We supply orthopaedic workshops with modules and complete legs, which they fit and align for their patients.
We need a waterproof above-knee leg for shower and pool, because wearers now bathe on one leg or ruin their everyday one.

1. Volume is 300 a year. Aim for a factory cost of 1,500 euros.
2. It carries a wearer of 150 kg, standing and walking, with all the weight on the ball of the foot at times. It will be tested to ISO 10328 for that mass.
3. The complete leg weighs at most 2.5 kg.
4. The first size is a right leg with a bare foot 260 mm long and the knee's centre 525 mm above the floor, both within 5 mm. We supply the cast of the stump.
5. The knee bends at least 120 degrees. The shin swings at about 300 degrees a second. The workshop sets the peak resistance between 2 and 6 N m for bending and between 1 and 3 N m for straightening, each without changing the other.
6. In the shower the wearer makes the knee rigid with one wet hand. It then carries 150 kg acting 50 mm behind the knee's centre.
7. It works in fresh, chlorinated and sea water. Water runs out by itself when the leg stands. The sole grips wet tiles.
8. The wearer puts it on and takes it off with wet hands and no tools. It stays on while it swings.
9. It exchanges with the workshops' modular stock: 34 mm tube, the standard pyramid (16 mm across its top, on a dome of 25 mm radius, M8 screws), and the M36 x 1.5 socket thread.
10. The workshop can tilt the leg at least 6 degrees each way, fore and aft and sideways, just above and just below the knee, and can turn the foot outward.
11. The maker is a small metalworking and moulding shop. It works from common stock grades of metal and can't lay up fibre.

## Design

**What 150 kg does to the leg**

The weight is 1,470 N. On the ball of the foot, about 110 mm ahead of the tube, it bends the ankle with 1,470 x 0.11 = 162 N m. With the knee locked and the weight 50 mm behind it, the lock holds 1,470 x 0.05 = 74 N m. The same offset sideways gives the knee's bearings about 75 N m. These three cases size most of the metal.

**A knee that stays straight under weight**

A four-bar knee is stable in standing, but it has several pivots that sand and salt can reach. A single axle has one. I set it 8 mm behind the load line, so standing presses the knee straight with 1,470 x 0.008 = 12 N m. Two polyurethane bumpers take this 29 mm ahead of the axle, at 1.3 MPa.

The frame and the forked top are milled from 7075-T6 and anodised. The frame's cheeks are 8 mm thick with 31 mm between them, and each bore goes through both in one pass. The axle is 10 mm, of hardened 17-4PH stainless. Two flanged composite bushes sit about 20 mm apart. The side moment and half the weight load one with 75/0.02 + 735 = 4.5 kN, or 50 MPa on 10 x 9 mm, where the bush bears 120. At 135 degrees a round lug on each side of the top beds in a notch in the cheek.

**Resistance in a 31 mm gap**

An electronic knee would need sealing and charging, and wouldn't fit 1,500 euros. Dry friction changes when wet. That leaves air or oil. On a 12 mm crank, 7 N m needs 580 N. Air at 5 bar would need a bore of 38 mm, wider than the gap. Oil at 45 bar needs 13 mm, and the whole cylinder block is 30 mm wide.

Each end of the bore has its own poppet and tapered needle. Oil leaving must pass the needle, and oil returning lifts the poppet, so bending and straightening are set apart. As set they give 7 and 3.5 N m at 300 degrees a second. One turn out doubles the opening and quarters both. A ball in the piston opens at 103 bar, which limits a fall on the bent knee to about 16 N m.

The 6 mm rod displaces 0.44 cm³ over its 15.5 mm stroke. A sprung floating piston in a 14 mm bore takes that up and keeps air out. The cylinder is hard-anodised aluminium and the rod is chromed 316.

The crank lines up with the rod at about 102 degrees, so damping fades toward that angle. Walking uses the first 60 or so.

**A hook for the shower**

A lock on the barrel round the axle, 10 mm out, would carry 74/0.010 = 7.4 kN. A hook 30.5 mm ahead of the axle carries 2.4 kN, so the lock sits in the knee's nose. The hook bears below its own shaft, and load doesn't open it. A sprung strut passes dead centre at 23 of the lever's 36 degrees, so the lever snaps to either end. If it is set while the knee is bent, the hook rides over a ramp and latches as the knee straightens.

Pawl and shaft are 17-4PH, hardened. The shaft alone sees about 245 MPa before its pin hole is counted, and 316 yields near 205. Laminated shims under the bumpers are peeled on each knee until the hook has 0.1 to 0.15 mm of play.

**From knee to floor**

The tube is drawn 7075-T6, 34 mm across with a 2 mm wall. Its lower end is bored to 30.5 mm for a bonded spigot, and there 162 N m give 162,000/1,360 = 119 MPa. A stumble at twice the weight gives 238. 6061-T6 yields near 275, which leaves too little.

The clamp, ankle receiver and foot adapter are titanium, which needs no coating in salt water. They are in Ti-6Al-4V, because in grade 2 the foot's pyramid would yield at push-off, and the set screws would spread the rims of clamp and receiver. The adapter is forged before milling, because its 70 x 46 mm plate has a stud on one side and a 21 mm boss on the other. The receiver above the knee is 17-4PH, so that its rim doesn't spread under the set screws.

**A foot with its wood shut in**

A hinged ankle would add a wet bearing, so the foot has none. A plywood keel, routed and painted, carries the load. A soft foam wedge gives at the heel, and a fabric band reinforces the forefoot. Self-skinning polyurethane is poured round them all and also lines the bolt's tunnel. The adapter's plate squeezes a 1.5 mm ridge of skin as a gasket. The M10 bolt pulls on a 38 mm washer, which spreads its force on the wood. A grid of grooves up to 2.5 mm deep lies under heel and ball.

**Holding on to the stump**

A belt soaks up water, and straps are slow with wet hands. Suction needs neither. The leg weighs 22 N, and over about 11,000 mm² of thigh that is 0.02 bar. Air leaves through a sprung silicone disc, and pulling out the valve's insert lets it back in.

Without fibre lay-up, the socket is acrylic resin run into a closed mould, nominally 3.5 mm thick and 6 at the brim. It is moulded round a cast 316 anchor with four arms, which needs no screws through the wall.

**What 300 a year and 1,500 euros decide**

The knee's cover is printed in nylon. An injection tool at, say, 12,000 euros would add 40 euros to each leg in the first year. Most metal parts are turned or milled from bar. Bushes, pins, O-rings, the rod wiper, screws and the expander plugs that shut the oil drillings are bought.

There are no cables. Water passes through grooves in the rims of the clamp and both receivers, and through a 7 mm hole low in the knee's cheeks.

**Building and servicing**

The damper is filled under vacuum and shut without pressure. Its store spring and cap then load the oil. Lock and damper go onto the knee top, and the top is lowered into the frame before the lower pin and the axle go in. The cover comes last. A 2.5 mm screwdriver reaches both needles through the frame's open back, one with the knee straight and the other with it bent 105 to 110 degrees. Foot, knee and socket each come off with four set screws.

**Check against the brief**

The changes that points 6 and 7 call for are not yet in the model.

1. Volume: not shown, and the shop's hours for each leg must be worked out. Cost: not costed, and parts and labour must be priced before release. The passive damper, printed cover and bar stock serve it.
2. 150 kg: met by calculation for a single load at the foot's pyramid. I estimate 250 MPa at its root with the weight on the ball, and 300 at push-off. Grade 2 titanium yields near 275 and would fail there. Ti-6Al-4V yields near 830, or 830/300 = 2.8 times the load. The unreinforced socket and the knee's pyramids are still to be tested to ISO 10328. Before that, all the pyramids' fatigue and the resin's stress at the anchor's arms must be worked out.
3. Mass: met by estimate, 2.25 kg against 2.5, to be weighed.
4. Size: met, with the foot 258 mm long and the knee at 527 mm. The socket must be checked against your cast.
5. Bend: met, 135 degrees against 120. Resistance: the needles give 1.75 to 7 and 0.9 to 3.5 N m, but the seals' drag could lift the low ends over 2 and 1. This is to be tested, and the needles given more travel if it does.
6. Locked knee: 74 N m puts 2.4 kN on 2 x 10 mm of the frame's lip, or 120 MPa, so met by calculation. I estimate that the lip's corners begin to yield near 120 N m, so a hard fall could dent them. A stumble at twice the weight brings 2 x 74 = 148 N m. That is missed, and lip and hook must be enlarged before release to take it without yielding. A longer lip makes the ramp turn the hook back further, toward the strut's dead centre, so lip, hook and ramp have to be worked out together and the latching tried. One-handed use is to be tested.
7. Water: fresh water is met by the materials, and the foot's seals are to be tested. In pool and sea, 420 and bare 7075 would pit unless they were rinsed after each use. The hardened parts are therefore 17-4PH, and the knee top and the lock's lever are anodised. 17-4PH is softer than 420 and can still pit in crevices, and the set screws bite through the anodising on the knee's pyramids, so wear and soaking are to be tested. Bare 7075 would pit there, so pool and sea are missed, and the pyramids need titanium inserts. The damper's 303 plugs, the 301 spring pins in lock and damper and the 304 springs in lock and valve would pit too, and must become 316. Drainage is met at tube and knee, and in the receiver under the socket, which would hold water without the grooves in its rim. The empty socket misses it: about 18 mm of water stays in the filler's bowl below the valve's hole, so one of them must be moved. Grip is to be tested.
8. Putting on, taking off and staying on: to be tested. The swing's pull on the suction must be worked out first.
9. Interfaces: met, with 34 mm tube, 16 mm pyramid, 25 mm dome radius, M8 screws and M36 x 1.5 thread.
10. Tilt: met, 7 degrees against 6 each way above and below the knee. The foot turns at the tube clamp. The ankle receiver's 6 degree offset leaves the foot's own joint 11 degrees one way and 3 the other.
11. Maker: met. Ti-6Al-4V and 17-4PH are common stock, but cost more than grade 2 and 420. Ti-6Al-4V is harder to forge than grade 2, so the foot adapter must be milled from solid bar if a trial forging fails.

design.py (build123d, millimetres) builds the pieces and their assembly, and ends with product, the parts list, where each made piece names the folder of its shop programs. Its other words: bodies: what moves as one, the first standing still; joins: how the copies of a body hold; joints: a tree, each at 0 in the pose drawn; after: joints that move first; holds_by: the pair that keeps a setting, or hand, or load; stops: copies that meet at the end of a range; loops: pins that close a linkage; springs: their two ends; order: each copy with the way it comes from, and how far; show: about six seconds of the product at work; stands: false if it is held, hung or bolted down; comes_out: pulls right out; in_place: wound, tied or threaded where it sits; limbs: a latch, tab or flap that bends as part of its piece; carries: the load of its use; yearly: how many are made in a year; spec: the ratings, loads, sizes and flows of such a product; drives: what moves each axis. Part 1 of 3:

FILE: design.py
"""Waterproof above-knee bath prosthesis, right leg: suction socket, hydraulic knee with hand lock, 34 mm tube, sealed foot.

The toe points to -x, the inner side is -y, and the tube stands on the z axis.
"""
import math
from bisect import bisect
from functools import cache
from itertools import accumulate

from build123d import *


# ---- Heights of the modules, from one dome's centre to the next
FOOT_SYSTEM, TUBE_SYSTEM, CLAMP_SYSTEM, ANCHOR_SYSTEM = 67, 371, 33, 44
KNEE_BELOW, KNEE_ABOVE = 56, 6
KNEE_SETBACK = 8  # the axis lies behind the load line, so weight holds the knee straight
FLEXION = 135
TUBE_TOP = FOOT_SYSTEM + TUBE_SYSTEM
KNEE_HEIGHT = TUBE_TOP + CLAMP_SYSTEM + KNEE_BELOW

# ---- Standard prosthetic pyramid and four-screw receiver; heights count from the dome's centre
DOME_R, DOME_FLAT = 25, 22.3
PYRAMID_TOP, PYRAMID_W, PYRAMID_D, UNDERCUT = 34.5, 16, 19, 14
ROOT_R = 3  # the flanks run out into the dome, and leave a neck 11.6 across
ALIGNMENT = 7  # degrees each way
POCKET_D, SEAT_D, RIM_D, RECEIVER_D = 27, 31, 35, 39
WAIST_D, WAIST_FROM, WAIST_TO, FLARE_TOP = 22.6, 24, 26.5, 32.5  # the pocket's waist gives the set screws a nut's height of thread
SET_SCREW_D, SET_SCREW_TIP, SET_SCREW_HEIGHT = 8, 6.8, 29
FLOOD_GROOVE_W, FLOOD_GROOVE_TOP = 3, 22.5
LEAD_IN, PIN_BOND = 0.5, 0.05
SEAL_SLOPE = 30  # of the lead-in of each bore that takes an O-ring

# ---- Foot
FOOT_HEIGHT, FOOT_LEAN, FOOT_DOME_AHEAD = 78, 2, 2.5
FOOT_WIDEST = 16  # height of the widest line, where the mould parts
FOOT_DRAFT = 1.5
# Rows: x, inner side, outer side, sole, top, fullness above and below
FOOT_ROWS = [
    (-174, -30, 2, 9, 23, 2.5, 2.5), (-166, -39, 18, 5, 27, 2.8, 3), (-152, -43, 34, 3, 30, 2.8, 3.5),
    (-140, -44, 42, 1, 31, 2.6, 4), (-125, -46, 45, 0, 37, 2.4, 4.5), (-109, -46, 45, 0, 46, 2.2, 4.5),
    (-93, -43, 44, 1, 56, 2.2, 4), (-77, -39, 42, 2, 65, 2.2, 3.5), (-61, -36, 40, 4, 75, 2.3, 3),
    (-45, -34, 38, 5, 85, 2.5, 3), (-29, -33, 36, 6, 99, 2.7, 3), (-13, -33, 35, 5, 111, 2.9, 3),
    (3, -33, 34, 3, 117, 3, 3), (19, -33, 33, 1, 115, 3, 3.5), (35, -31, 31, 0, 103, 3, 3.5),
    (44, -27, 27, 0, 90, 3, 3.5), (50, -23, 23, 1, 76, 2.8, 3), (56, -18, 18, 3, 57, 2.5, 2.7),
    (60, -12, 12, 7, 41, 2.3, 2.4), (62, -6, 6, 11, 28, 2, 2), (62.5, -2, 2, 14, 19, 2, 2)]
# Toes: tip x, middle y, width, underside and top at the tip
TOES = [(-196, -28, 25, 8, 25), (-192, -4, 17, 9, 24), (-185, 10, 16, 8, 23), (-176, 23, 15, 7, 22), (-163, 34, 14, 6, 21)]
TOE_LENGTH, TOE_RISE, NAIL_DEPTH, NAIL_SLOPE = 52, 3, 0.8, 8
TREAD_PITCH, TREAD_W, TREAD_TOP = 10, 2, 2.5  # grid tread under heel and ball
TREAD_PATCHES = [(-112, 5, 7), (32, 3, 4)]  # middle x, grooves across, grooves along
CORE_W, CORE_R, CORE_EDGE_R = 44, 12, 10  # plywood keel
CORE_CENTRES = [(-100, -58), (-82, -58), (21, -22), (26, -5), (-22, -5)]  # its rounds, from the middle of the foot's top
KEEL_COVER, PLATE_LAP = 4, 3.5  # the skin lies over the keel, and runs this far in under the plate
GASKET_W, GASKET_H = 2.5, 1.5  # a ridge of the skin round the keel's land, which the plate squeezes flat
# The bolt, drawn to 25 N m, clamps the keel with 13 kN. The wearer's weight on the forefoot then puts 15 MPa on the wood, and 1.5 of tension on the plate's resin.
BOLT_D, BOLT_L, BOLT_SEAT, TUNNEL_D = 10, 30, 29, 29  # M10 bolt from the sole; the skin lines its tunnel
FOAM_SKIN, SOLE_SKIN = 4, 6.5  # the skin over the wedge, and under the tread
WEDGE_FRONT, WEDGE_TOP, WEDGE_DRAFT, WEDGE_CRADLE = -56, 67, 2, 8  # heel wedge; it cradles the keel's round edges
WEDGE_POCKET_D, WEDGE_POCKET_FLOOR = 9, 17
WEDGE_POCKETS = [(23, 6.5), (-32, 6.5), (-45, 6.5)]  # x and y, on both sides; the keel shuts them
BAND_FROM, BAND_TO, BAND_W, BAND_T, BAND_R, BED_FROM, BED_H = -156, -82, 40, 2, 12, -110, 5  # toe band
PLUG_D, PLUG_H, PLUG_WALL, PLUG_SEAT, PLUG_BEAD, PLUG_BEAD_AT = 29.5, 12, 3, 72, 0.8, 5.5  # sole plug
PLUG_TAB_W, PLUG_TAB_T, PLUG_TAB_DRAFT = 14, 3.5, 2  # the tab in its hollow that it is pulled out by
PLATE_FRONT, PLATE_REAR, PLATE_T = -33, 37, 4
PLATE_W, PLATE_R = 46, 14
PILOT_D, PILOT_L, BOLT_THREAD_L = 16, 21, 17  # the adapter's boss ends well short of the washer
PEG_D, PEG_L, PEG_HOLE_D, PEG_BOND = 3, 20, 2.95, 0.1
WASHER, BOLT_SEAL = (10.5, 38, 6), (10.7, 16, 1.5)  # bore, outside, thickness
PEGS = [(-26, 6, 14), (30, -6, 10)]  # x, y, height above the foot's top

# ---- Tube, ankle receiver and clamp
TUBE_D, TUBE_WALL, TUBE_FOOT = 34, 2, 106  # 34 mm modular tube
ANKLE_ANGLE = 6  # the receiver's offset, for a foot without heel height
COLLAR_D, COLLAR_H, ANKLE_POCKET_TOP = 38, 6, 36.5
TUBE_SEAT_D, TUBE_SEAT_L = 30.5, 37  # the tube's end is bored to size
SPIGOT_D, SPIGOT_L, SPIGOT_ROOT_R = 30.4, 36, 0.8  # 0.05 a side for the bond
SPIGOT_BORE, SPIGOT_MOUTH = 22, 27  # thick at its root, where 160 N m give 80 MPa
GLUE_GROOVES, GLUE_GROOVE_W, GLUE_GROOVE_H = (14, 26), 2, 0.3  # heights above the collar
CLAMP_END, CLAMP_BAND_D, CLAMP_BAND_H, CLAMP_BORE = 69, 41, 15, 34.1
LUG_W, CLAMP_LUG_END, CLAMP_LUG_R, CLAMP_SCREW_AT = 16, 29, 4.5, 24
PINCH_D, PINCH_L, PINCH_CLEAR, PINCH_SPOT_D = 5, 16, 5.5, 9
PINCH_CLASS = "A4-100"  # high-tensile stainless to ISO 3506, drawn to 10 N m
SLIT_W, SLIT_SAW_D, SLIT_FLOOR, CLAMP_SLIT_L = 1.5, 40, 16, 20  # the sawn slit
RING_D, RING_T, RING_SLEEVE_D, RING_SLEEVE_L = 38, 2, 36, 3
RING_BARB, RING_BARB_AT, RING_PLAY = 0.35, 1.3, 0.1  # the ring snaps into the clamp's mouth

# ---- Knee; x and z count from its axis
FRAME_FRONT, FRAME_REAR, FRAME_BOTTOM, FRAME_TOP = -38, 11, -73, -2
FRAME_W, FRAME_GAP = 47, 31
FRAME_FRONT_R, FRAME_EDGE_R, FRAME_TOP_R, CHEEK_SLOPE, CHEEK_FOOT_R = 10, 8, 5, 38, 10  # rounds: front corners; rear corners and chin; upper edge
LOWER_DOME_BASE = 12  # the lower dome runs on into the frame's rounded underside
# The flexion stop: a round lug on each side of the knee top beds in a notch under the cap; 100 N m put 120 MPa on it
STOP_X, STOP_UNDER, STOP_PLAY = 8, 12, 0.6  # from the axle to the lug's back and underside; the room over the cheek
NOTCH_R = 6  # toe-off with 75 N m of side moment puts 90 MPa on the notch
CAVITY_FRONT, CAVITY_FLOOR, CAVITY_R, LEDGE_REAR = -34.5, -69, 5, -20.5
LIP_W, LIP_REAR, LIP_UNDER, LIP_LAND, LIP_RAMP = 10.8, -29.5, -10, 1.5, 30  # the lock's catch, between the ledges
FLOOD_HOLE, FLOOD_HOLE_D = (-13, -67), 7
PANEL = [(-27, -12), (-25, -52), (-4, -56), (1, -38), (1, -18)]
PANEL_R, PANEL_T, PANEL_PLAY = 2.5, 1, 0.2
RELIEF_MARGIN, RELIEF_REAR, RELIEF_DEPTH, RELIEF_R = 2.5, -9, 6, 3.5  # lightening pocket behind each panel; it keeps away from the notch
BUMPER_X, BUMPER_Y, BUMPER_D, BUMPER_T = -29, 13.5, 14, 3  # extension stops; 1.3 MPa in standing, 10 MPa at toe-off
BUMPER_PRESS, SHIM_T, SHIM_PLAY = 0.3, 0.5, 0.3  # each is pressed in over a shim, which sets the hook's play
NOSE_AT, NOSE_R, NOSE_EDGE_R, NOSE_UNDER, NOSE_HEEL = (-16, 2), 21.5, 5, -1, -23.5  # the nose is one round, from the frame's front up into the dome
NAPE_AT, NAPE_R, HOLLOW_AT, HOLLOW_R = (-9.5, 13), 22, (19, 7.5), 6.5  # behind, the dome falls away round to the damper's ear
DOME_BASE, TOP_W, SHOULDER_X, SHOULDER_R = 16, 43, -8, 6
SEAM_AT, SEAM_END, SEAM_W, SEAM_DEPTH = 14.5, -3, 1.5, 0.5  # between dome and nose, on both sides
FORK_W, FORK_SLOT, FORK_ROOF, BARREL_R, THROAT_X, THROAT_R = 28.8, 10.4, 14, 10, -20, 9
AXLE_D, AXLE_PLAY, AXLE_L, AXLE_SCREW_D, AXLE_SCREW_L = 10, 0.03, 46.8, 4, 12
AXLE_FLAT_W, AXLE_FLAT_H, PIN_SCREW_Y = 4, 0.5, 18  # a set screw in each cheek bears in a flat; it goes in from the notch, where the cheek carries least
BUSH_D, BUSH_L, BUSH_FLANGE_D, BUSH_FLANGE_T = 12, 10, 18, 1  # flanged bush 10 x 12 x 10; weight and 75 N m of side moment put 50 MPa on one
CAP_R, CAP_T, CAP_EDGE_R, CAP_SEAT, CAP_SCREW_ROOM, CAP_PLAY = 16, 3.5, 8, 2.5, 8.2, 0.5  # the cap's domed discs, and the seat of the screw in each
# The cap's skirt, round the back of the frame: z, rear, half width, corner radius
SKIRT_ROWS = [(5, 14, 25.5, 6), (-3, 17, 26, 6), (-13, 16.5, 26, 6), (-22, 16.5, 25.5, 8), (-28, 17.5, 25, 10), (-33, 20.5, 25, 12), (-38, 25, 25, 13)]
SKIRT_EDGE = [(1, -12), (6.5, -24), (10, -37.5)]  # its front edge
SKIRT_HEM = [(15, -33), (22, -33.5)]  # its hem is hollow, and meets the flared back in a point
BRIDGE_IN, BRIDGE_TOP = 2.5, -28  # under its scoop, from this height down, the skirt stands in between the cheeks

# ---- Hand lock; the pawl's x and z count from its shaft
LOCK_AT, LOCK_THROW, DEAD_CENTRE = (-30, 6), 36, 23
LOCK_SHAFT_D, LOCK_HEX, LOCK_SCREW_D, LOCK_SCREW_L = 8, 5, 3, 6
LOCK_BUSH_D, LOCK_BUSH_L, LOCK_END_PLAY = 10, 15, 0.1  # sleeve bush 8 x 10 x 15; the two keep shaft and pawl off the aluminium
LEVER_HUB_R, LEVER_TIP_R, LEVER_L, LEVER_ANGLE, LEVER_T, LEVER_GAP = 6, 2, 16, 15, 3, 0.3
LEVER_TAB_L, LEVER_TAB_H = 10, 6  # the finger tab stands out beyond the cap
PAWL_W, PAWL_HUB_R, PAWL_HEEL, PAWL_EDGE_R = 10, 6.5, 8, 2
PAWL_CHIN, PAWL_BACK, PAWL_WAIST, PAWL_THROAT = (6, -23, 5), (9.5, -17, 6), (14, -8.5, -2), (-1.5, -12.6, -4.5)  # its rounds: x, z, radius
HOOK_TIP, HOOK_TIP_R, HOOK_PLAY, HOOK_R = -2, 0.5, 0.15, 2  # from the lip's edge, the hook's face rounds up into the wider throat
TAIL_L, TAIL_R, TAIL_SLIT_W, TAIL_SLIT_L, TAIL_SAW_D = 12, 3, 1.4, 4, 25  # the pawl's tail, slit for the strut
STRUT_PIN_AT, STRUT_PIN_D, STRUT_PIN_L, STRUT_PIN_FLOOR = (-3, 9), 2.5, 24, -10  # the pin that the strut slides on; a bush's flange shuts its hole
STRUT_T, STRUT_W, STRUT_HEAD_W, STRUT_SHOULDER, STRUT_PLAY = 1.2, 5, 7, 5, 0.2
CROSS_PIN_D, CROSS_PIN_L, CROSS_PIN_LEAN = 2, 12, 35  # spring pin ISO 8752; it crosses the pawl's hub where that carries least

# ---- Hydraulic swing damper; z counts from its lower pin along the rod, x points to the rear
DAMPER_PIN, CRANK_R, CRANK_ANGLE = (-26, -63), 12, -10
PIN_D, LOWER_PIN_L, CRANK_PIN_L, SLEEVE_D, SLEEVE_L, EYE_R = 5, 45, 30, 7, 10, 5
PIN_SCREW = (3, 6)  # the lower pin's set screw
BLOCK_W, BLOCK_HALF, BLOCK_HEEL, BLOCK_BOTTOM, BLOCK_TOP, BLOCK_R = 30, 10, 13, 5, 45.5, 3.5
BLOCK_LUG_W = 26
BORE_D, BORE_FLOOR, BORE_TOP, ROD_D, SLIDING_PLAY = 13, 7, 31, 6, 0.05
HARD_ANODISE_T, HARD_CHROME_T = 0.03, 0.015  # on the running faces; half of the anodising grows outward, and rod and pistons leave room for both
GUIDE_BORE, SEAL_MOUTH = 14, 0.8  # the upper port opens in this wider bore, where it can't cut the piston's ring; a lead-in's mouth over its bore
PISTON_H, PISTON_SEAL_AT, PISTON_LOWEST = 6, 3.5, 8
ROD_THREAD_D, ROD_PITCH, ROD_THREAD_L, ROD_RELIEF_D, ROD_RELIEF_L = 5, 0.5, 5.5, 4.3, 1.5
ROD_LEAD_D, ROD_LEAD_L, ROD_NECK_D, ROD_NECK_L = 5.4, 1, 5.8, 3  # the lead-in for its seals; the grinding wheel's run-out at the piston
SAFETY_SEAT_L, SAFETY_THREAD_L, SAFETY_HOLE_D, SAFETY_BORE, SAFETY_FLOOR = 4, 3, 1.2, 3.2, 14.5  # the relief valve in the piston
SAFETY_OUTLET_D, SAFETY_OUTLET_AT, SAFETY_LIFT, BALL_D = 1.5, 7.5, 0.3, 3
EYE_L, EYE_SHANK, EYE_NECK_R = 9.5, 7.4, 3.5
GUIDE_THREAD_D, GUIDE_NOSE, GUIDE_SEAT, GUIDE_THREAD_L, GUIDE_SEAL_AT, ROD_SEAL_AT = 17, 34, 39.5, 4, 36.5, 40
WIPER_D, WIPER_H, WIPER_LIP = 10, 3, 0.1  # rod wiper 6 x 10 x 3
SPANNER_HOLE_D, SPANNER_HOLE_AT, SPANNER_HOLE_L = 1.5, 6.5, 2
CORD, SEAL_GROOVE_W, SEAL_GROOVE_H = 1.5, 2, 1.25  # O-rings, squeezed by a sixth
THIN_CORD, THIN_GROOVE_W, THIN_GROOVE_H = 1, 1.4, 0.8
VALVE_Y, VALVE_LEVELS = 10, (9.5, 32.5)  # the flexion valve below, the extension valve above
CHAMBER_D, SEAT_X, THROAT_D, NEEDLE_FLOOR = 4.2, 2, 2.2, 3.4
POPPET_HEX, POPPET_L, ORIFICE_D, POPPET_LIFT = 3.5, 2, 1, 0.8
PORT_X, PORT_D, GALLERY_AT, GALLERY_D, STORE_PORT_END = -1, 2.2, (5, 11), 3, 12
NEEDLE_THREAD_D, NEEDLE_PITCH, NEEDLE_THREAD_L, NEEDLE_LAND, NEEDLE_SEAL_X = 6, 0.5, 3.4, 6.6, 7.8
NEEDLE_TIP_X, NEEDLE_SET_D, NEEDLE_TAPER = 0.8, 0.92, 5  # its diameter in the orifice as set
NEEDLE_IN, NEEDLE_OUT, NEEDLE_STEP, NEEDLE_MOUTH_D = 0.5, 1, 9.4, 6.5  # turns from the setting; its shoulder lands on the step before the orifice shuts
NEEDLE_END, NEEDLE_STOP_AT = 14, 2.4  # a cross pin behind each needle, this far off its axis, keeps it from being screwed out
DRIVER_SLOT_W, DRIVER_SLOT_H = 1, 1
VALVE_PLUG, GALLERY_PLUG, PORT_PLUG = (5, 5.5), (4, 4), (3, 3.6)  # ball expander plugs, each set on a step: diameter, length
FILLING_SCREW = (4, 4)  # presses a ball into the filling hole
STORE_AT, STORE_BOSS_R, STORE_D, STORE_FLOOR = (15, 21), 10, 14, 9.5  # the oil store takes up the rod's volume
STORE_THREAD_D, STORE_CAP_L, STORE_CAP_THREAD_L, STORE_CAP_FLOOR, STORE_CAP_BORE = 16, 9.5, 4.5, 2, 12.4
STORE_HEAD_D, STORE_HEAD_L, STORE_SEAL_AT = 17, 3.5, 7.6  # the cap is sealed, so no water reaches the store's bore
FLOAT_H, FLOAT_GROOVE_H, FLOAT_STUB_D = 4.5, 1.3, 8  # its ring is squeezed by an eighth, to slide lightly
SETTING_THREAD = (3, 0.5, 6)  # in the stub, for the rod that holds the piston while the damper is filled: diameter, pitch, depth
FLOAT_GAP, FLOAT_TRAVEL = 1.5, 4.3  # 0.23 cm3 of spare oil; the rod's volume takes 2.9 mm, and the rest is room for 65 K of warming
FINE_PITCH = 1
# Springs: wire, outer diameter, active coils, free length
STORE_SPRING, CHECK_SPRING, SAFETY_SPRING = (1.5, 12, 4, 21), (0.2, 3, 6, 5.5), (0.5, 3, 9, 11)
LOCK_SPRING, VALVE_SPRING = (0.8, 7, 6, 17), (0.3, 5, 9, 13)

# ---- Anchor; z counts from its hub's underside
ANCHOR_THREAD_D, ANCHOR_PITCH, HUB_D = 36, 1.5, 44
HUB_H, HUB_CORE_D, HUB_ENGAGED = 14, 32, 10  # its height, its cored bore, and how far the receiver stands in it
RECEIVER_SHOULDER, THREAD_RELIEF_D, THREAD_RELIEF_L = 33.5, 33.6, 3
# Four flat arms spread from a flange on the hub, and run up inside the socket's wall; the rear one is angled steeply
ARM_W, ARM_T, ARM_COVER, ARM_TOP = 16, 3, 1.5, 42
WEB_COVER, WEB_FOOT, WEB_END = 4, 3, -11  # the hub flares out along the wall to the flange, but not round the lug
ANCHOR_LUG_TURN, ANCHOR_LUG_END, ANCHOR_SCREW_AT, ANCHOR_SCREW_H = 45, 30, 25, 4.5
BOND_GAP = 0.1

# ---- Socket
SOCKET_WALL, BRIM_WALL, BRIM_BAND, FLARE_H = 3.5, 6, 25, 32  # the wall thickens toward the brim
MODEL_TILT, MODEL_DRAFT = (1.5, -6.5, 0), 1  # tilted so, the stump's model draws straight up; the wall is thicker where it would hold it
END_BAND, END_FLOOR = 26, 2  # over this height it thickens to take the anchor's arms; the floor that shuts the hub off
# The laminate covers the hub, but for a round scallop at the pinch lug: the angle and distance of its centre; its height; radius at its roof and foot, and the round between
SCALLOP_TURN, SCALLOP_AT, SCALLOP_H, SCALLOP_ROOF, SCALLOP_FOOT, SCALLOP_R = 210, 34, 9.5, 22, 28, 6
# Rows: z, front, rear, half width, shift to the outer side
SOCKET_ROWS = [
    (567, -24, 24, 24, 0), (571, -30, 28, 28, 0), (581, -41, 31, 35, 0), (591, -50, 32, 40, 0), (606, -60, 33, 45, 0),
    (621, -68, 35, 49, 0), (651, -78, 37, 54, 1), (681, -82, 40, 57, 2), (711, -82, 45, 59, 3), (741, -80, 52, 61, 4),
    (771, -77, 59, 62, 5), (801, -73, 68, 63, 6), (821, -70, 76, 64, 7), (851, -66, 87, 65, 8), (881, -65, 91, 66, 9),
    (921, -65, 92, 66, 10)]
# The brim every 15 degrees, from the rear by the high outer wall to the front and the seat: z, flare
BRIM = [
    (850, 10), (858, 6), (876, 2), (892, 1), (903, 1), (908, 1), (909, 1), (907, 1), (901, 2), (889, 5), (874, 9), (861, 15),
    (853, 20), (846, 18), (838, 14), (830, 10), (825, 9), (822, 8), (823, 8), (829, 8), (843, 8), (855, 8), (857, 9), (853, 10)]
FLOOR_ROUND = [(0, 5), (0.4, 3.2), (1.5, 1.8), (3.5, 1), (7, 0.5)]  # from the floor into the wall: height, and how far it stands in
# The filler's bowl, which the stump's end rests in: z, and how far it stands in from the wall
BOWL = [(603, 23), (603.4, 17.5), (604.8, 13), (607.5, 9), (611, 6), (615, 4.5)]

# ---- Suction valve; z counts outward from the socket's pad
VALVE_AT, VALVE_TURN, VALVE_DIP = (-56.5, -36.5, 631), 228, 17
PAD_D, PAD_FOOT_D, PAD_L = 38, 62, 16  # the pad flares out into the socket's wall
SEAT_FLANGE_D, SEAT_FLANGE_T, SEAT_HOLE_D = 38, 6.5, 28
INSERT_L = 6  # seat and insert end level with the inner wall
VALVE_BORE, VALVE_MOUTH_D, VALVE_STEP, VALVE_PLAY = 24, 26, 1.5, 0.1  # the insert's neck lands on the step
INSERT_NECK_D, INSERT_SEAL_AT, INSERT_GROOVE_D, INSERT_GROOVE_W, INSERT_CORD = 32, -2.5, 20, 3.3, 2.5  # the ring is squeezed by a fifth
# Two of the knob's four lobes are wings, each with a square barb that clicks in under the seat's lip; pinched with 10 N, they let go.
# The stump pushes on the insert with up to 28 N, which puts 17 MPa on the wings and draws the barbs further in.
WING_T, WING_SLOT_W, WING_FLOOR = 1.5, 3, 1
WING_FROM, WING_TO, WING_PINCH = 40, -60, 4  # degrees: the slot's ends, from the lobe's middle; how far a wing is pinched
BARB_H, BARB_TOP, BARB_TURN, BARB_R, BARB_PLAY = 0.8, 4.2, 18, 8, 0.2
KNOB_D, KNOB_UNDER, KNOB_TOP, KNOB_R, KNOB_NOTCH_D, KNOB_NOTCH_L, KNOB_NOTCHES = 42, 9, 15, 3, 8, 4.8, 4
AIR_HOLE_D, AIR_CHAMBER_D, AIR_SEAT, DISC_D, DISC_FLATS, DISC_T, DISC_LIFT = 7, 12, -2, 11.7, 9, 2, 2
AIR_INLET_D, AIR_INLET_L = 3, 2  # too narrow to draw the skin in
LID_THREAD_D, LID_L, LID_THREAD_L, LID_RECESS_D, LID_RECESS_L, VENT_D, VENT_AT = 16, 9, 7, 5.6, 5, 2, 4.8


def sin(degrees):
    return math.sin(math.radians(degrees))


def cos(degrees):
    return math.cos(math.radians(degrees))


def tan(degrees):
    return math.tan(math.radians(degrees))


# ---- Sizes that follow from the above
CRANK = (CRANK_R * cos(CRANK_ANGLE), CRANK_R * sin(CRANK_ANGLE))
DAMPER_LONGEST = math.dist(CRANK, DAMPER_PIN)
STROKE = DAMPER_LONGEST - (math.hypot(*DAMPER_PIN) - CRANK_R)  # 15.5 mm
DAMPER_LEAN = math.degrees(math.atan2(CRANK[0] - DAMPER_PIN[0], CRANK[1] - DAMPER_PIN[1]))
ROD_SHOULDER = round(DAMPER_LONGEST - STROKE - EYE_L - PISTON_LOWEST, 1)
CHECK_SPRING_L = SEAT_X - POPPET_L + BLOCK_HALF - VALVE_PLUG[1]
NEEDLE_STOPS = [(NEEDLE_END + NEEDLE_OUT * NEEDLE_PITCH + CROSS_PIN_D / 2, z + side * NEEDLE_STOP_AT) for z, side in zip(VALVE_LEVELS, (1, -1))]
BLOCK_REAR = STORE_AT[0] + STORE_BOSS_R
FILLING_BALL_X = FILLING_SCREW[1] - BLOCK_HALF + BALL_D / 2
FILLING_SEAT_X = FILLING_BALL_X + math.sqrt(BALL_D**2 - PORT_D**2) / 2
SAFETY_BALL_AT = SAFETY_SEAT_L + math.sqrt(BALL_D**2 - SAFETY_HOLE_D**2) / 2
SAFETY_SPRING_L = SAFETY_FLOOR - SAFETY_BALL_AT - math.sqrt(BALL_D**2 - (SAFETY_SPRING[1] - 2 * SAFETY_SPRING[0]) ** 2) / 2
STORE_SPRING_L = STORE_FLOOR - FLOAT_GAP - FLOAT_H + BLOCK_W / 2 - STORE_CAP_FLOOR
VALVE_SPRING_L = KNOB_TOP - LID_L + LID_RECESS_L - AIR_SEAT - DISC_T
RIM = math.sqrt(DOME_R**2 - SEAT_D**2 / 4)
SEAT_TOP = math.sqrt(DOME_R**2 - POCKET_D**2 / 4)
CONE_TOP = RIM + (RECEIVER_D - RIM_D) / 2 / tan(UNDERCUT)
BUMPER_FLOOR = NOSE_UNDER - BUMPER_T - SHIM_T
NOSE_FRONT = NOSE_AT[0] - NOSE_R
PINCH_HEIGHT = CLAMP_END - CLAMP_BAND_H / 2
LEVER_Y = TOP_W / 2 + LEVER_GAP
TAIL_ANGLE = math.degrees(math.atan2(STRUT_PIN_AT[1] - LOCK_AT[1], STRUT_PIN_AT[0] - LOCK_AT[0])) - DEAD_CENTRE
TAIL = (TAIL_L * cos(TAIL_ANGLE), TAIL_L * sin(TAIL_ANGLE))
STRUT_SPAN = [pin - shaft - tail for pin, shaft, tail in zip(STRUT_PIN_AT, LOCK_AT, TAIL)]
STRUT_LONGEST, STRUT_SHORTEST = math.hypot(*STRUT_SPAN), math.dist(STRUT_PIN_AT, LOCK_AT) - TAIL_L
LOCK_SPRING_L = STRUT_LONGEST - STRUT_SHOULDER - STRUT_PIN_D / 2
ROOT_TOP = DOME_FLAT + ROOT_R * (1 + sin(UNDERCUT))
NOTCH_TURN = 180 / KNOB_NOTCHES
WING_TURNS = (0, 180)
BARB_GROOVE_D = INSERT_NECK_D + 2 * (BARB_H + BARB_PLAY)
HUB_Z = KNEE_HEIGHT + KNEE_ABOVE + ANCHOR_SYSTEM - HUB_ENGAGED
END_WALL, FLOOR_Z = ARM_T + 2 * ARM_COVER, HUB_Z + HUB_H + END_FLOOR
BOTTOM = (Align.CENTER, Align.CENTER, Align.MIN)
TOP = (Align.CENTER, Align.CENTER, Align.MAX)

# ---- Where the modules stand
FOOT_DOME = Pos(-FOOT_DOME_AHEAD, 0, FOOT_SYSTEM)
FOOT_TOP = FOOT_DOME * Rot(0, FOOT_LEAN, 0) * Pos(0, 0, FOOT_HEIGHT - FOOT_SYSTEM)
ANKLE = FOOT_DOME * Rot(0, ANKLE_ANGLE, 0)
CLAMP = Pos(0, 0, TUBE_TOP + CLAMP_SYSTEM) * Rot(180, 0, 0)
KNEE = Pos(KNEE_SETBACK, 0, KNEE_HEIGHT)
LOCK = KNEE * Pos(LOCK_AT[0], 0, LOCK_AT[1])
CROSS_PIN_WAY = Rot(0, 180 + CROSS_PIN_LEAN, 0)
STRUT = LOCK * Pos(TAIL[0], 0, TAIL[1]) * Rot(90, 0, 0) * Rot(0, 0, math.degrees(math.atan2(STRUT_SPAN[1], STRUT_SPAN[0])))
DAMPER_IN_FRAME = Pos(DAMPER_PIN[0], 0, DAMPER_PIN[1]) * Rot(0, DAMPER_LEAN, 0)
DAMPER = KNEE * DAMPER_IN_FRAME
STORE = DAMPER * Pos(STORE_AT[0], 0, STORE_AT[1]) * Rot(90, 0, 0)
RECEIVER = Pos(0, 0, KNEE_HEIGHT + KNEE_ABOVE)
ANCHOR = Pos(0, 0, HUB_Z) * Rot(0, 0, ANCHOR_LUG_TURN)
VALVE = Pos(VALVE_AT) * Rot(0, 0, VALVE_TURN) * Rot(0, 90 + VALVE_DIP, 0)
MODEL_WAY = Rot(*MODEL_TILT).inverse()
INWARD, OUTWARD, FORWARD, REARWARD = Rot(90, 0, 0), Rot(-90, 0, 0), Rot(0, -90, 0), Rot(0, 90, 0)  # where they point a piece's z


# ---- Sketches and lofts that several pieces share

def outline(corners, plane=Plane.XZ):
    """A flat shape through corners (x, y), or (x, y, radius) where they are rounded."""
    with BuildSketch(plane) as shape:
        Polygon(*[corner[:2] for corner in corners], align=None)
        for x, y, *radius in corners:
            if radius:
                fillet(shape.vertices().sort_by_distance((x, y, 0))[0], radius[0])
    return shape.sketch


def wrapped(circles, plane=Plane.XZ):
    """A flat shape wrapped anticlockwise round circles (x, y, radius); a negative radius is a hollow, 0 a corner."""
    ways = []
    for (x0, y0, r0), (x1, y1, r1) in zip(circles, circles[1:] + circles[:1]):
        ways.append(math.degrees(math.atan2(y1 - y0, x1 - x0) + math.asin((r0 - r1) / math.hypot(x1 - x0, y1 - y0))))

    def rim(circle, way):
        return circle[0] + circle[2] * sin(way), circle[1] - circle[2] * cos(way)

    with BuildSketch(plane) as shape:
        with BuildLine():
            for k, circle in enumerate(circles):
                before, after = ways[k - 1], ways[k]
                if circle[2]:
                    turn = (after - before) % 360 - (360 if circle[2] < 0 else 0)
                    ThreePointArc(rim(circle, before), rim(circle, before + turn / 2), rim(circle, after))
                Line(rim(circle, after), rim(circles[(k + 1) % len(circles)], after))
        make_face()
    return shape.sketch


def half_section(points):
    """Half the section of a turned piece through points (radius, z); a third number is the radius of the arc that leads there."""
    with BuildSketch(Plane.XZ) as shape:
        with BuildLine():
            for start, end in zip(points, points[1:] + points[:1]):
                if len(end) > 2:
                    RadiusArc(start[:2], end[:2], end[2])
                else:
                    Line(start[:2], end)
        make_face()
    return shape.sketch


def seal_groove(d, z, width=SEAL_GROOVE_W, depth=SEAL_GROOVE_H):
    """Half the section of an O-ring's groove in a piston that runs in a bore d."""
    return half_section([(d / 2 - depth, z - width / 2), (d, z - width / 2), (d, z + width / 2), (d / 2 - depth, z + width / 2)])


def through(table, count):
    """count rows at even steps, on curves that pass through the table's rows and never overshoot them."""
    steps = [math.hypot(b[0] - a[0], max(abs(v - u) for u, v in zip(a[1:5], b[1:5]))) for a, b in zip(table, table[1:])]
    return [between(table, [0, *accumulate(steps)], k * sum(steps) / (count - 1)) for k in range(count)]


def between(table, places, place):
    """The row at place, on smooth curves through the table's rows, which stand at places."""
    rates = [[(v - u) / (q - p) for u, v in zip(a, b)] for a, b, p, q in zip(table, table[1:], places, places[1:])]
    slopes = [rates[0], *([2 * p * q / (p + q) if p * q > 0 else 0 for p, q in zip(a, b)] for a, b in zip(rates, rates[1:])), rates[-1]]
    k = min(max(bisect(places, place) - 1, 0), len(table) - 2)
    step = places[k + 1] - places[k]
    t = (place - places[k]) / step
    return [(1 + 2 * t) * (1 - t) ** 2 * a + t * (1 - t) ** 2 * step * p + t * t * (3 - 2 * t) * b + t * t * (t - 1) * step * q
            for a, b, p, q in zip(table[k], table[k + 1], slopes[k], slopes[k + 1])]


def foot_section(x, y0, y1, z0, z1, above, below, widest):
    """The outline across a foot or toe at x. Fullness 2 is an ellipse, 4 nearly square; both halves lean in for draft."""
    y, half, edges = (y0 + y1) / 2, (y1 - y0) / 2, []
    for high, power in ((z1 - widest, above), (z0 - widest, below)):
        lean = min(tan(FOOT_DRAFT) * abs(high), 0.6 * half)
        turns = [k * 180 / 400 for k in range(401)]
        rise = [0, *(sin(t) ** (2 / power) for t in turns[1:-1]), 0]
        fine = [Vector(x, y + (half - lean * r) * math.copysign(abs(cos(t)) ** (2 / power), cos(t)), widest + high * r) for t, r in zip(turns, rise)]
        run = [0, *accumulate((b - a).length for a, b in zip(fine, fine[1:]))]
        spots = [(bisect(run, run[-1] * k / 12) - 1, run[-1] * k / 12) for k in range(1, 12)]
        points = [fine[0], *(fine[i] + (fine[i + 1] - fine[i]) * ((s - run[i]) / (run[i + 1] - run[i])) for i, s in spots), fine[-1]]
        ways = [Vector(0, -lean, way * high).normalized() * (run[-1] / 12) for way in (1, -1)]
        edges.append(Edge.make_spline(points, ways, parameters=list(range(13)), scale=False))
    return Wire(edges)


def foot_loft(rows, count, widest=FOOT_WIDEST):
    return Solid.make_loft([foot_section(*row, widest) for row in through(rows, count)])


def toe(tip, y, width, under, top):
    """One toe: a round tip, then a shaft that thickens into the foot."""
    middle, half, high = (under + top) / 2, width / 2, (top - under) / 2
    rows = [(tip + high * (1 - math.sqrt(1 - f * f)), y - half * f, y + half * f, middle - high * f, middle + high * f, 2.4, 2.4)
            for f in (0.15, 0.4, 0.65, 0.85, 1)]
    rows.append((tip + TOE_LENGTH / 2, y - half, y + half, under - TOE_RISE, top + TOE_RISE, 2.4, 2.4))
    rows.append((tip + TOE_LENGTH, y - half * 0.7, y + half * 0.7, under - TOE_RISE + 2, top + TOE_RISE, 2.4, 2.4))
    return foot_loft(rows, 22, middle)


def dome_section(base):
    """Half the section of a pyramid's dome, from the height base up to its flat."""
    return [(0, base), (math.sqrt(DOME_R**2 - base**2), base), (math.sqrt(DOME_R**2 - DOME_FLAT**2), DOME_FLAT, -DOME_R), (0, DOME_FLAT)]


def pyramid_flank(across):
    """A flank of the pyramid, where its top is so far across: from the foot of the root radius upward."""
    waist = across / 2 - (PYRAMID_TOP - ROOT_TOP) * tan(UNDERCUT)
    return [(waist + ROOT_R * cos(UNDERCUT), DOME_FLAT), (waist, ROOT_TOP, ROOT_R), (across / 2, PYRAMID_TOP)]


def pyramid(base):
    """Dome and undercut pyramid about the dome's centre: a turned stud with four flats."""
    stud, flat, sunk = pyramid_flank(PYRAMID_D), pyramid_flank(PYRAMID_W), DOME_FLAT - 1
    with BuildPart() as male:
        revolve(half_section([(0, sunk), (stud[0][0], sunk), *stud, (0, PYRAMID_TOP)]), Axis.Z)
        waste = half_section([(PYRAMID_D, sunk), (flat[0][0], sunk), *flat, (PYRAMID_D, PYRAMID_TOP)])
        for turn in range(0, 360, 90):
            extrude(Rot(0, 0, turn) * waste, PYRAMID_D, both=True, mode=Mode.SUBTRACT)
        revolve(half_section(dome_section(base)), Axis.Z)
    return male.part


def receiver_seat(top):
    """A receiver's inside: the seat for the dome, the waist, and the flare in which the pyramid tilts, up to the height top."""
    return [(SEAT_D / 2, RIM), (POCKET_D / 2, SEAT_TOP, -DOME_R), (WAIST_D / 2, WAIST_FROM), (WAIST_D / 2, WAIST_TO), (POCKET_D / 2, FLARE_TOP), (POCKET_D / 2, top)]


def receiver_outside(top):
    return [(RIM_D / 2, RIM), (RECEIVER_D / 2, CONE_TOP), (RECEIVER_D / 2, top)]


def screw_seats():
    """The tips of a receiver's four set screws, z outward along each: rear, outer, front, inner."""
    face = PYRAMID_W / 2 - (PYRAMID_TOP - SET_SCREW_HEIGHT) * tan(UNDERCUT)
    return [Rot(0, 0, turn) * Pos(face, 0, SET_SCREW_HEIGHT) * Rot(0, 90 + UNDERCUT, 0) for turn in range(0, 360, 90)]


def set_screw_place(receiver, side, length, lean=0):
    """A set screw, run in until its tip bears on a pyramid that leans in the receiver by lean degrees about y."""
    seat = Plane(screw_seats()[side])
    face = Plane(Rot(0, lean, 0) * screw_seats()[side])
    slant = seat.z_dir.dot(face.z_dir)
    out = ((face.origin - seat.origin).dot(face.z_dir) + SET_SCREW_TIP / 2 * math.sqrt(max(1 - slant**2, 0))) / slant
    return receiver * screw_seats()[side] * Pos(0, 0, out + length)


def receiver_cuts():
    """A receiver's four tapped holes, and the flooding grooves in its rim."""
    with BuildPart() as cuts:
        with Locations(*screw_seats()):
            Cylinder(SET_SCREW_D / 2, RECEIVER_D / 2, align=BOTTOM)
        with Locations((0, 0, FLOOD_GROOVE_TOP)), PolarLocations(SEAT_D / 2, 4, 45):
            Box(RECEIVER_D - POCKET_D, FLOOD_GROOVE_W, 2 * FLOOD_GROOVE_W, align=TOP)
    return cuts.part


# ---- Foot

def core_outline():
    return wrapped([(x, z, CORE_R) for x, z in CORE_CENTRES])


def plate_outline(smaller=0):
    with BuildSketch() as plate, Locations(((PLATE_FRONT + PLATE_REAR) / 2, 0)):
        RectangleRounded(PLATE_REAR - PLATE_FRONT - 2 * smaller, PLATE_W - 2 * smaller, PLATE_R - smaller)
    return plate.sketch


@cache
def core_blank():
    """The keel before its holes: a side outline with rounded edges. Only a land, which the plate covers, comes up to the foot's top."""
    with BuildPart() as blank:
        extrude(core_outline(), CORE_W / 2, both=True)
        fillet([edge for face in blank.faces().filter_by(Axis.Y) for edge in face.edges()], CORE_EDGE_R)
        split(bisect_by=Plane.XY.offset(-KEEL_COVER), keep=Keep.BOTTOM)
        extrude(plate_outline(PLATE_LAP), KEEL_COVER, dir=(0, 0, -1))
    return blank.part


@cache
def core_with_washer():
    """The keel with its washer bedded in resin, as the skin is poured round it."""
    with BuildPart() as keel:
        add(core_blank())
        with Locations((0, 0, -BOLT_SEAT - WASHER[2])):
            Cylinder(WASHER[1] / 2 + BOND_GAP, FOOT_HEIGHT, align=TOP, mode=Mode.SUBTRACT)
    return keel.part


def make_foot_washer():
    """Spreads the bolt's force on the keel, and shuts the wood off from the tunnel."""
    return make_washer(*WASHER)


def make_foot_core():
    with BuildPart() as core:
        add(core_blank())
        Hole(PILOT_D / 2)
        with Locations((0, 0, -BOLT_SEAT)):
            Cylinder(WASHER[1] / 2 + BOND_GAP, FOOT_HEIGHT, align=TOP, mode=Mode.SUBTRACT)
        for x, y, height in PEGS:
            with Locations((x, y)):
                Hole(PEG_HOLE_D / 2, PEG_L - height)
    return core.part


def core_underside():
    """The keel's sloping underside, on which the heel wedge is glued; its normal points up."""
    (x0, z0), (x1, z1) = CORE_CENTRES[1:3]
    slope = math.degrees(math.atan2(z1 - z0, x1 - x0))
    return Plane(FOOT_TOP * Pos(x0, 0, z0) * Rot(0, -slope, 0) * Pos(0, 0, -CORE_R))


def inside_skin(rows):
    """The foot's rows, one skin smaller."""
    return [(x - FOAM_SKIN * (x > 40), y0 + FOAM_SKIN, y1 - FOAM_SKIN, z0 + SOLE_SKIN, z1 - FOAM_SKIN, above, below) for x, y0, y1, z0, z1, above, below in rows]


def wedge_tunnel():
    """The room in the heel wedge for the skin round the bolt's tunnel."""
    wall = TUNNEL_D / 2 + PLUG_BEAD + FOAM_SKIN
    with BuildPart() as tunnel:
        with Locations(((FOOT_TOP * Pos(0, 0, -FOOT_HEIGHT * 0.7)).position.X, 0, 0)):
            Cone(wall + WEDGE_TOP * tan(WEDGE_DRAFT), wall, WEDGE_TOP, align=BOTTOM)
    return tunnel.part


@cache
def wedge_blank():
    """The heel wedge before its cradle and pockets: the heel's shape, one skin smaller."""
    with BuildPart() as blank:
        add(foot_loft(inside_skin(FOOT_ROWS[8:-2]), 20))
        split(bisect_by=core_underside().offset(WEDGE_CRADLE), keep=Keep.BOTTOM)
        split(bisect_by=Plane.YZ.offset(WEDGE_FRONT), keep=Keep.TOP)
        add(wedge_tunnel(), mode=Mode.SUBTRACT)
    return blank.part


def make_heel_wedge():
    """Soft polyurethane foam; the blind pockets let it give at heel strike."""
    with BuildPart() as wedge:
        add(wedge_blank())
        add(FOOT_TOP * core_blank(), mode=Mode.SUBTRACT)
        with Locations(*[(x, side * y, WEDGE_POCKET_FLOOR) for x, y in WEDGE_POCKETS for side in (1, -1)]):
            Cone(WEDGE_POCKET_D / 2 - 1, WEDGE_POCKET_D / 2 - 1 + WEDGE_TOP * tan(WEDGE_DRAFT), WEDGE_TOP, align=BOTTOM, mode=Mode.SUBTRACT)
    return wedge.part


def band_outline():
    half = BAND_W / 2
    return outline([(BAND_FROM, -half, BAND_R), (BAND_TO, -half, BAND_T), (BAND_TO, half, BAND_T), (BAND_FROM, half, BAND_R)], Plane.XY)


def make_toe_band():
    with BuildPart() as band:
        extrude(band_outline(), BAND_T)
    return band.part


def bedded_band():
    """The band with the resin that beds it under the keel's round nose."""
    with BuildPart() as bedded:
        extrude(band_outline(), BAND_T + BED_H)
        with Locations((BED_FROM, 0, BAND_T)):
            Box(BED_FROM - BAND_FROM, BAND_W, BED_H, align=(Align.MAX, Align.CENTER, Align.MIN), mode=Mode.SUBTRACT)
    return bedded.part


BAND = FOOT_TOP * Pos(0, 0, CORE_CENTRES[0][1] - CORE_R - BAND_T)


def plug_bead(r):
    """The bead that keeps the sole plug in, on a wall of radius r."""
    return [(r, PLUG_BEAD_AT - 1.5 * PLUG_BEAD), (r + PLUG_BEAD, PLUG_BEAD_AT - PLUG_BEAD / 2), (r + PLUG_BEAD, PLUG_BEAD_AT + PLUG_BEAD / 2), (r, PLUG_BEAD_AT + 1.5 * PLUG_BEAD)]


def sole_tunnel():
    """The way to the bolt, with the groove for the plug's bead; z counts from the plug's face."""
    r, top = TUNNEL_D / 2, PLUG_SEAT - BOLT_SEAT - WASHER[2]
    with BuildPart() as tunnel:
        revolve(half_section([(0, -PLUG_H), (r, -PLUG_H), *plug_bead(r), (r, top), (0, top)]), Axis.Z)
    return tunnel.part


PLUG = FOOT_TOP * Pos(0, 0, -PLUG_SEAT)

def gasket():
    with BuildPart() as ridge:
        margin = (PLATE_LAP - GASKET_W) / 2
        extrude(plate_outline(margin), GASKET_H, taper=SEAL_SLOPE)
        extrude(plate_outline(margin + GASKET_W), GASKET_H, taper=-SEAL_SLOPE, mode=Mode.SUBTRACT)
    return ridge.part


@cache
def foot_shape():
    """The foot's outside, with toes, nails, tread, the ridge under the plate and the bolt's tunnel."""
    with BuildPart() as foot:
        add(foot_loft(FOOT_ROWS, 36))
        for sizes in TOES:
            add(toe(*sizes))
        split(bisect_by=Plane(FOOT_TOP), keep=Keep.BOTTOM)
        add(FOOT_TOP * gasket())
        for tip, y, width, _, top in TOES:
            with BuildSketch(Plane(Pos(tip + width * 0.45, y, top - NAIL_DEPTH) * Rot(0, -NAIL_SLOPE, 0))):
                RectangleRounded(width * 0.6, width * 0.6, width * 0.2)
            extrude(amount=2 * TOE_RISE, mode=Mode.SUBTRACT)
        with BuildSketch(Plane.XY.offset(TREAD_TOP)):
            for x, across, along in TREAD_PATCHES:
                with Locations((x, 0)):
                    with GridLocations(TREAD_PITCH, 0, across, 1):
                        Rectangle(TREAD_W, along * TREAD_PITCH)
                    with GridLocations(0, TREAD_PITCH, 1, along):
                        Rectangle(across * TREAD_PITCH, TREAD_W)
        extrude(amount=-2 * TREAD_TOP, mode=Mode.SUBTRACT)
        add(PLUG * sole_tunnel(), mode=Mode.SUBTRACT)
    return foot.part


def make_foot_skin():
    """Self-skinning polyurethane foam with closed cells, poured round keel, wedge and band. It is the forefoot's cushion too."""
    with BuildPart() as skin:
        add(foot_shape())
        add(FOOT_TOP * core_with_washer(), mode=Mode.SUBTRACT)
        add(wedge_blank(), mode=Mode.SUBTRACT)
        add(BAND * bedded_band(), mode=Mode.SUBTRACT)
    return skin.part


def plug_section():
    r, inner, web = PLUG_D / 2, PLUG_D / 2 - PLUG_WALL, PLUG_H - PLUG_WALL
    return [(0, web), (inner - LEAD_IN, web), (inner, 0), (r, 0), *plug_bead(r), (r, PLUG_H - 2), (r - 1, PLUG_H), (0, PLUG_H)]


def make_sole_plug():
    """A cup that is open below; a pull on its tab draws its wall in."""
    with BuildPart() as plug:
        revolve(half_section(plug_section()), Axis.Z)
        with BuildSketch(Plane.XY.offset(PLUG_H - PLUG_WALL)):
            SlotOverall(PLUG_TAB_W, PLUG_TAB_T)
        extrude(amount=PLUG_WALL - PLUG_H, taper=PLUG_TAB_DRAFT)
    return plug.part


def make_foot_adapter():
    with BuildPart() as adapter:
        extrude(plate_outline(), PLATE_T)
        with Locations((0, 0, FOOT_SYSTEM - FOOT_HEIGHT)):
            add(pyramid(FOOT_HEIGHT - FOOT_SYSTEM + PLATE_T))
        Cylinder(PILOT_D / 2 - BOND_GAP, PILOT_L, align=TOP)
        chamfer(adapter.edges().sort_by(Axis.Z)[0], LEAD_IN)
        with Locations((0, 0, -PILOT_L)):
            Cylinder(BOLT_D / 2, BOLT_THREAD_L, align=BOTTOM, mode=Mode.SUBTRACT)
            Cylinder((BOLT_D - 1.5) / 2, BOLT_THREAD_L + 3, align=BOTTOM, mode=Mode.SUBTRACT)
        with Locations(*[(x, y) for x, y, _ in PEGS]):
            Cylinder((PEG_D + PEG_BOND) / 2, PLATE_T, align=BOTTOM, mode=Mode.SUBTRACT)
    return adapter.part


# ---- Tube, ankle receiver and clamp

def tube_seat():
    """The bored end of the tube, from its mouth."""
    r = TUBE_SEAT_D / 2
    return [(r + LEAD_IN, 0), (r, LEAD_IN), (r, TUBE_SEAT_L), (TUBE_D / 2 - TUBE_WALL, TUBE_SEAT_L + 1)]


def make_tube():
    with BuildPart() as tube:
        Cylinder(TUBE_D / 2, TUBE_TOP - TUBE_FOOT, align=BOTTOM)
        Hole(TUBE_D / 2 - TUBE_WALL)
        revolve(half_section([(0, 0), *tube_seat(), (0, tube_seat()[-1][1])]), Axis.Z, mode=Mode.SUBTRACT)
    return tube.part


def spigot_outside():
    """The ankle receiver about the tube's axis: spigot, collar, and a flare that runs out into the angled ring."""
    shoulder = TUBE_FOOT - FOOT_SYSTEM
    top, r, flare = shoulder + SPIGOT_L, SPIGOT_D / 2, 4
    return [(r - LEAD_IN, top), (r, top - 1), (r, shoulder + SPIGOT_ROOT_R), (r + SPIGOT_ROOT_R, shoulder, -SPIGOT_ROOT_R), (COLLAR_D / 2 - LEAD_IN, shoulder),
            (COLLAR_D / 2, shoulder - LEAD_IN), (COLLAR_D / 2, shoulder - COLLAR_H), (COLLAR_D / 2 + flare, shoulder - COLLAR_H - flare)]


def spigot_inside():
    shoulder = TUBE_FOOT - FOOT_SYSTEM
    return [(SPIGOT_MOUTH / 2, shoulder + SPIGOT_L), (SPIGOT_BORE / 2, shoulder + COLLAR_H), (SPIGOT_BORE / 2, PYRAMID_TOP - 1)]


def make_ankle_receiver():
    """Built about its dome's centre, with z along the tube."""
    side, top = spigot_outside(), TUBE_FOOT - FOOT_SYSTEM + SPIGOT_L
    angled = Rot(0, ANKLE_ANGLE, 0)
    with BuildPart() as ring:
        shoulder = TUBE_FOOT - FOOT_SYSTEM + 1
        outside = [*receiver_outside(shoulder), (RECEIVER_D, shoulder), (RECEIVER_D, 2 * top)]
        revolve(half_section([*receiver_seat(ANKLE_POCKET_TOP), (0, ANKLE_POCKET_TOP), (0, 2 * top), *outside[::-1]]), Axis.Z)
        add(receiver_cuts(), mode=Mode.SUBTRACT)
    with BuildPart() as spigot:
        revolve(half_section([(0, top), *side, (side[-1][0], 0), (0, 0)]), Axis.Z)
        revolve(half_section([(0, top), *spigot_inside(), (0, spigot_inside()[-1][1])]), Axis.Z, mode=Mode.SUBTRACT)
        for height in GLUE_GROOVES:
            revolve(seal_groove(SPIGOT_D, top - SPIGOT_L + height, GLUE_GROOVE_W, GLUE_GROOVE_H), Axis.Z, mode=Mode.SUBTRACT)
    with BuildPart() as receiver:
        add(angled * ring.part)
        add(Pos(FOOT_DOME_AHEAD, 0, 0) * spigot.part, mode=Mode.INTERSECT)
    return receiver.part


def clamp_inside():
    r, recess = CLAMP_BORE / 2, CLAMP_END - RING_SLEEVE_L
    return [(RING_SLEEVE_D / 2 + LEAD_IN, CLAMP_END), (RING_SLEEVE_D / 2, CLAMP_END - LEAD_IN), (RING_SLEEVE_D / 2, recess),
            (r + LEAD_IN, recess), (r, recess - LEAD_IN), (r, CLAMP_SYSTEM), (POCKET_D / 2, CLAMP_SYSTEM)]


def clamp_band():
    with BuildSketch(Plane.XY.offset(CLAMP_END - CLAMP_BAND_H)) as band:
        Circle(CLAMP_BAND_D / 2)
        Rectangle(CLAMP_LUG_END, LUG_W, align=(Align.MAX, Align.CENTER))
        columns = band.vertices().filter_by(lambda v: abs(v.Y) > 1).group_by(Axis.X)
        fillet(columns[1], CLAMP_LUG_R)
        fillet(band.vertices().group_by(Axis.X)[0], 1)
    return band.sketch


def pinch_hole():
    """Spot face, clearance and thread of a pinch screw across a slit lug; the head lies to +y."""
    with BuildPart(Plane.XZ.reverse()) as hole:
        with Locations((0, 0, LUG_W / 2)):
            Cylinder(PINCH_SPOT_D / 2, LUG_W, align=BOTTOM)
            Cylinder(PINCH_CLEAR / 2, LUG_W / 2, align=TOP)
            Cylinder(PINCH_D / 2, 1.5 * LUG_W, align=TOP)
    return hole.part


def make_tube_clamp():
    with BuildPart() as clamp:
        revolve(half_section([(0, RIM), *receiver_outside(CLAMP_END - CLAMP_BAND_H), (0, CLAMP_END - CLAMP_BAND_H)]), Axis.Z)
        extrude(clamp_band(), CLAMP_BAND_H)
        revolve(half_section([(0, RIM), *receiver_seat(CLAMP_SYSTEM), *clamp_inside()[-2::-1], (0, CLAMP_END)]), Axis.Z, mode=Mode.SUBTRACT)
        with Locations((0, 0, CLAMP_END - RING_BARB_AT)):
            Cylinder(RING_SLEEVE_D / 2 + RING_BARB + RING_PLAY, RING_SLEEVE_L - RING_BARB_AT, align=TOP, mode=Mode.SUBTRACT)
        add(receiver_cuts(), mode=Mode.SUBTRACT)
        with BuildSketch(Plane.XZ):
            x = -SLIT_FLOOR - SLIT_SAW_D / 2
            SlotCenterPoint((x, CLAMP_END), (x, CLAMP_END - CLAMP_SLIT_L), SLIT_SAW_D)
        extrude(amount=SLIT_W / 2, both=True, mode=Mode.SUBTRACT)
        add(Pos(-CLAMP_SCREW_AT, 0, PINCH_HEIGHT) * pinch_hole(), mode=Mode.SUBTRACT)
    return clamp.part


def clamp_ring_outside():
    r, barb = (RING_SLEEVE_D - RING_PLAY) / 2, RING_SLEEVE_D / 2 + RING_BARB
    top, catch = RING_T + RING_SLEEVE_L - 2 * RING_PLAY, RING_T + RING_BARB_AT + RING_PLAY
    return [(r - RING_PLAY, top), (barb, top - 1), (barb, catch), (r, catch), (r, RING_T), (RING_D / 2, RING_T), (RING_D / 2, 0)]


def make_clamp_ring():
    """Keeps the clamp's mouth from marking the tube."""
    side, bore = clamp_ring_outside(), CLAMP_BORE / 2
    with BuildPart() as collar:
        revolve(half_section([(bore, side[0][1]), *side, (bore, 0)]), Axis.Z)
    return collar.part


# ---- Knee

def stop_notch():
    """The notch in the cheeks that the knee top's lugs bed in, drawn out into the air; above it the cheek is round, for the lugs to pass."""
    far = STOP_UNDER + 4 * NOTCH_R
    circles = [(STOP_X, far, 0), (-far, far, 0), (-far, -STOP_X, 0), (0, 0, STOP_PLAY - STOP_UNDER), (STOP_X - NOTCH_R, STOP_UNDER + NOTCH_R, NOTCH_R)]
    return Rot(0, FLEXION, 0) * wrapped(circles)


def frame_outline(margin=0):
    """The frame from the side, before its edges are rounded; margin draws it out to the front and downward. The cheeks are round about the axle."""
    peak = FRAME_REAR * tan(45 + CHEEK_SLOPE / 2)
    foot = FRAME_REAR - (peak - FRAME_TOP) / tan(CHEEK_SLOPE)
    front, bottom = FRAME_FRONT - margin, FRAME_BOTTOM - margin
    return outline([(front, bottom), (FRAME_REAR, bottom), (FRAME_REAR, peak, FRAME_REAR), (foot, FRAME_TOP, CHEEK_FOOT_R), (front, FRAME_TOP)])


def frame_plan(smaller=0):
    """The frame from above."""
    half = FRAME_W / 2 - smaller
    ahead, behind = (FRAME_FRONT + smaller, FRAME_FRONT_R - smaller), (FRAME_REAR - smaller, FRAME_EDGE_R - smaller)
    return wrapped([(x + way * r, side * (half - r), r) for (x, r), way, side in ((ahead, 1, -1), (behind, -1, -1), (behind, -1, 1), (ahead, 1, 1))], Plane.XY)


LOWER_DOME = Pos(-KNEE_SETBACK, 0, -KNEE_BELOW) * Rot(180, 0, 0)


def frame_body():
    """The frame's outside, with every edge rounded, and its dome and pyramid."""
    half, far = FRAME_W / 2, 2 * FRAME_W
    with BuildPart() as body:
        extrude(Pos(0, 0, FRAME_BOTTOM + FRAME_EDGE_R) * frame_plan(FRAME_EDGE_R), far, dir=(0, 0, 1))
        offset(amount=FRAME_EDGE_R)
        add(LOWER_DOME * pyramid(LOWER_DOME_BASE))
        split(bisect_by=Plane.YZ.offset(FRAME_REAR), keep=Keep.BOTTOM)
        with BuildPart(mode=Mode.INTERSECT) as cheeks:
            extrude(frame_outline(half + FRAME_TOP_R), half, both=True)
            fillet([edge for face in cheeks.faces().filter_by(Axis.Y) for edge in face.edges() if edge.center().Z >= FRAME_TOP - 0.01 or edge.center().X > 0], FRAME_TOP_R)
        with BuildPart(mode=Mode.SUBTRACT):
            with Locations((FRAME_FRONT + FRAME_FRONT_R, 0, FRAME_TOP - FRAME_TOP_R)):
                Box(far, far, far, align=(Align.MAX, Align.CENTER, Align.MIN))
            with BuildPart(mode=Mode.SUBTRACT) as brow:
                extrude(Pos(0, 0, FRAME_TOP) * frame_plan(), far, dir=(0, 0, -1))
                fillet(brow.faces().sort_by(Axis.Z)[-1].edges(), FRAME_TOP_R)
    return body.part


def panel_outline(smaller=0, plane=Plane.XZ):
    with BuildSketch(plane) as panel:
        Polygon(*PANEL, align=None)
        if smaller:
            offset(amount=-smaller, kind=Kind.INTERSECTION)
        fillet(panel.vertices(), PANEL_R)
    return panel.sketch


def relief_outline(plane=Plane.XZ):
    with BuildSketch(plane) as relief:
        Polygon(*PANEL, align=None)
        offset(amount=-RELIEF_MARGIN, kind=Kind.INTERSECTION)
        split(bisect_by=Plane.YZ.offset(RELIEF_REAR), keep=Keep.BOTTOM)
        fillet(relief.vertices(), RELIEF_R)
    return relief.sketch


def cavity_outline(x, floor):
    """The room between the cheeks, seen from behind, from a floor upward."""
    half, top = FRAME_GAP / 2, 2 * FRAME_REAR
    return outline([(-half, floor, CAVITY_R), (half, floor, CAVITY_R), (half, top), (-half, top)], Plane.YZ.offset(x))


def undercut_outline():
    """The deeper part of that room, below the ledges and the lip."""
    half = FRAME_GAP / 2
    corners = [(-half, CAVITY_FLOOR), (half, CAVITY_FLOOR), (half, LIP_UNDER), (-half, LIP_UNDER)]
    return outline([(*corner, CAVITY_R) for corner in corners], Plane.YZ.offset(CAVITY_FRONT))


def lip_outline():
    """The gap between the ledges, from the side. Its front is the lip, with a ramp that leads the hook back."""
    top, knee = FRAME_TOP + 1, LIP_UNDER + LIP_LAND
    return outline([(LIP_REAR, LIP_UNDER - 1), (0, LIP_UNDER - 1), (0, top), (LIP_REAR - (top - knee) * tan(LIP_RAMP), top), (LIP_REAR, knee)])


AXLE_SCREW_WAYS = [Pos(0, side * PIN_SCREW_Y, 0) * Rot(0, FLEXION, 0) for side in (1, -1)]  # from the notch
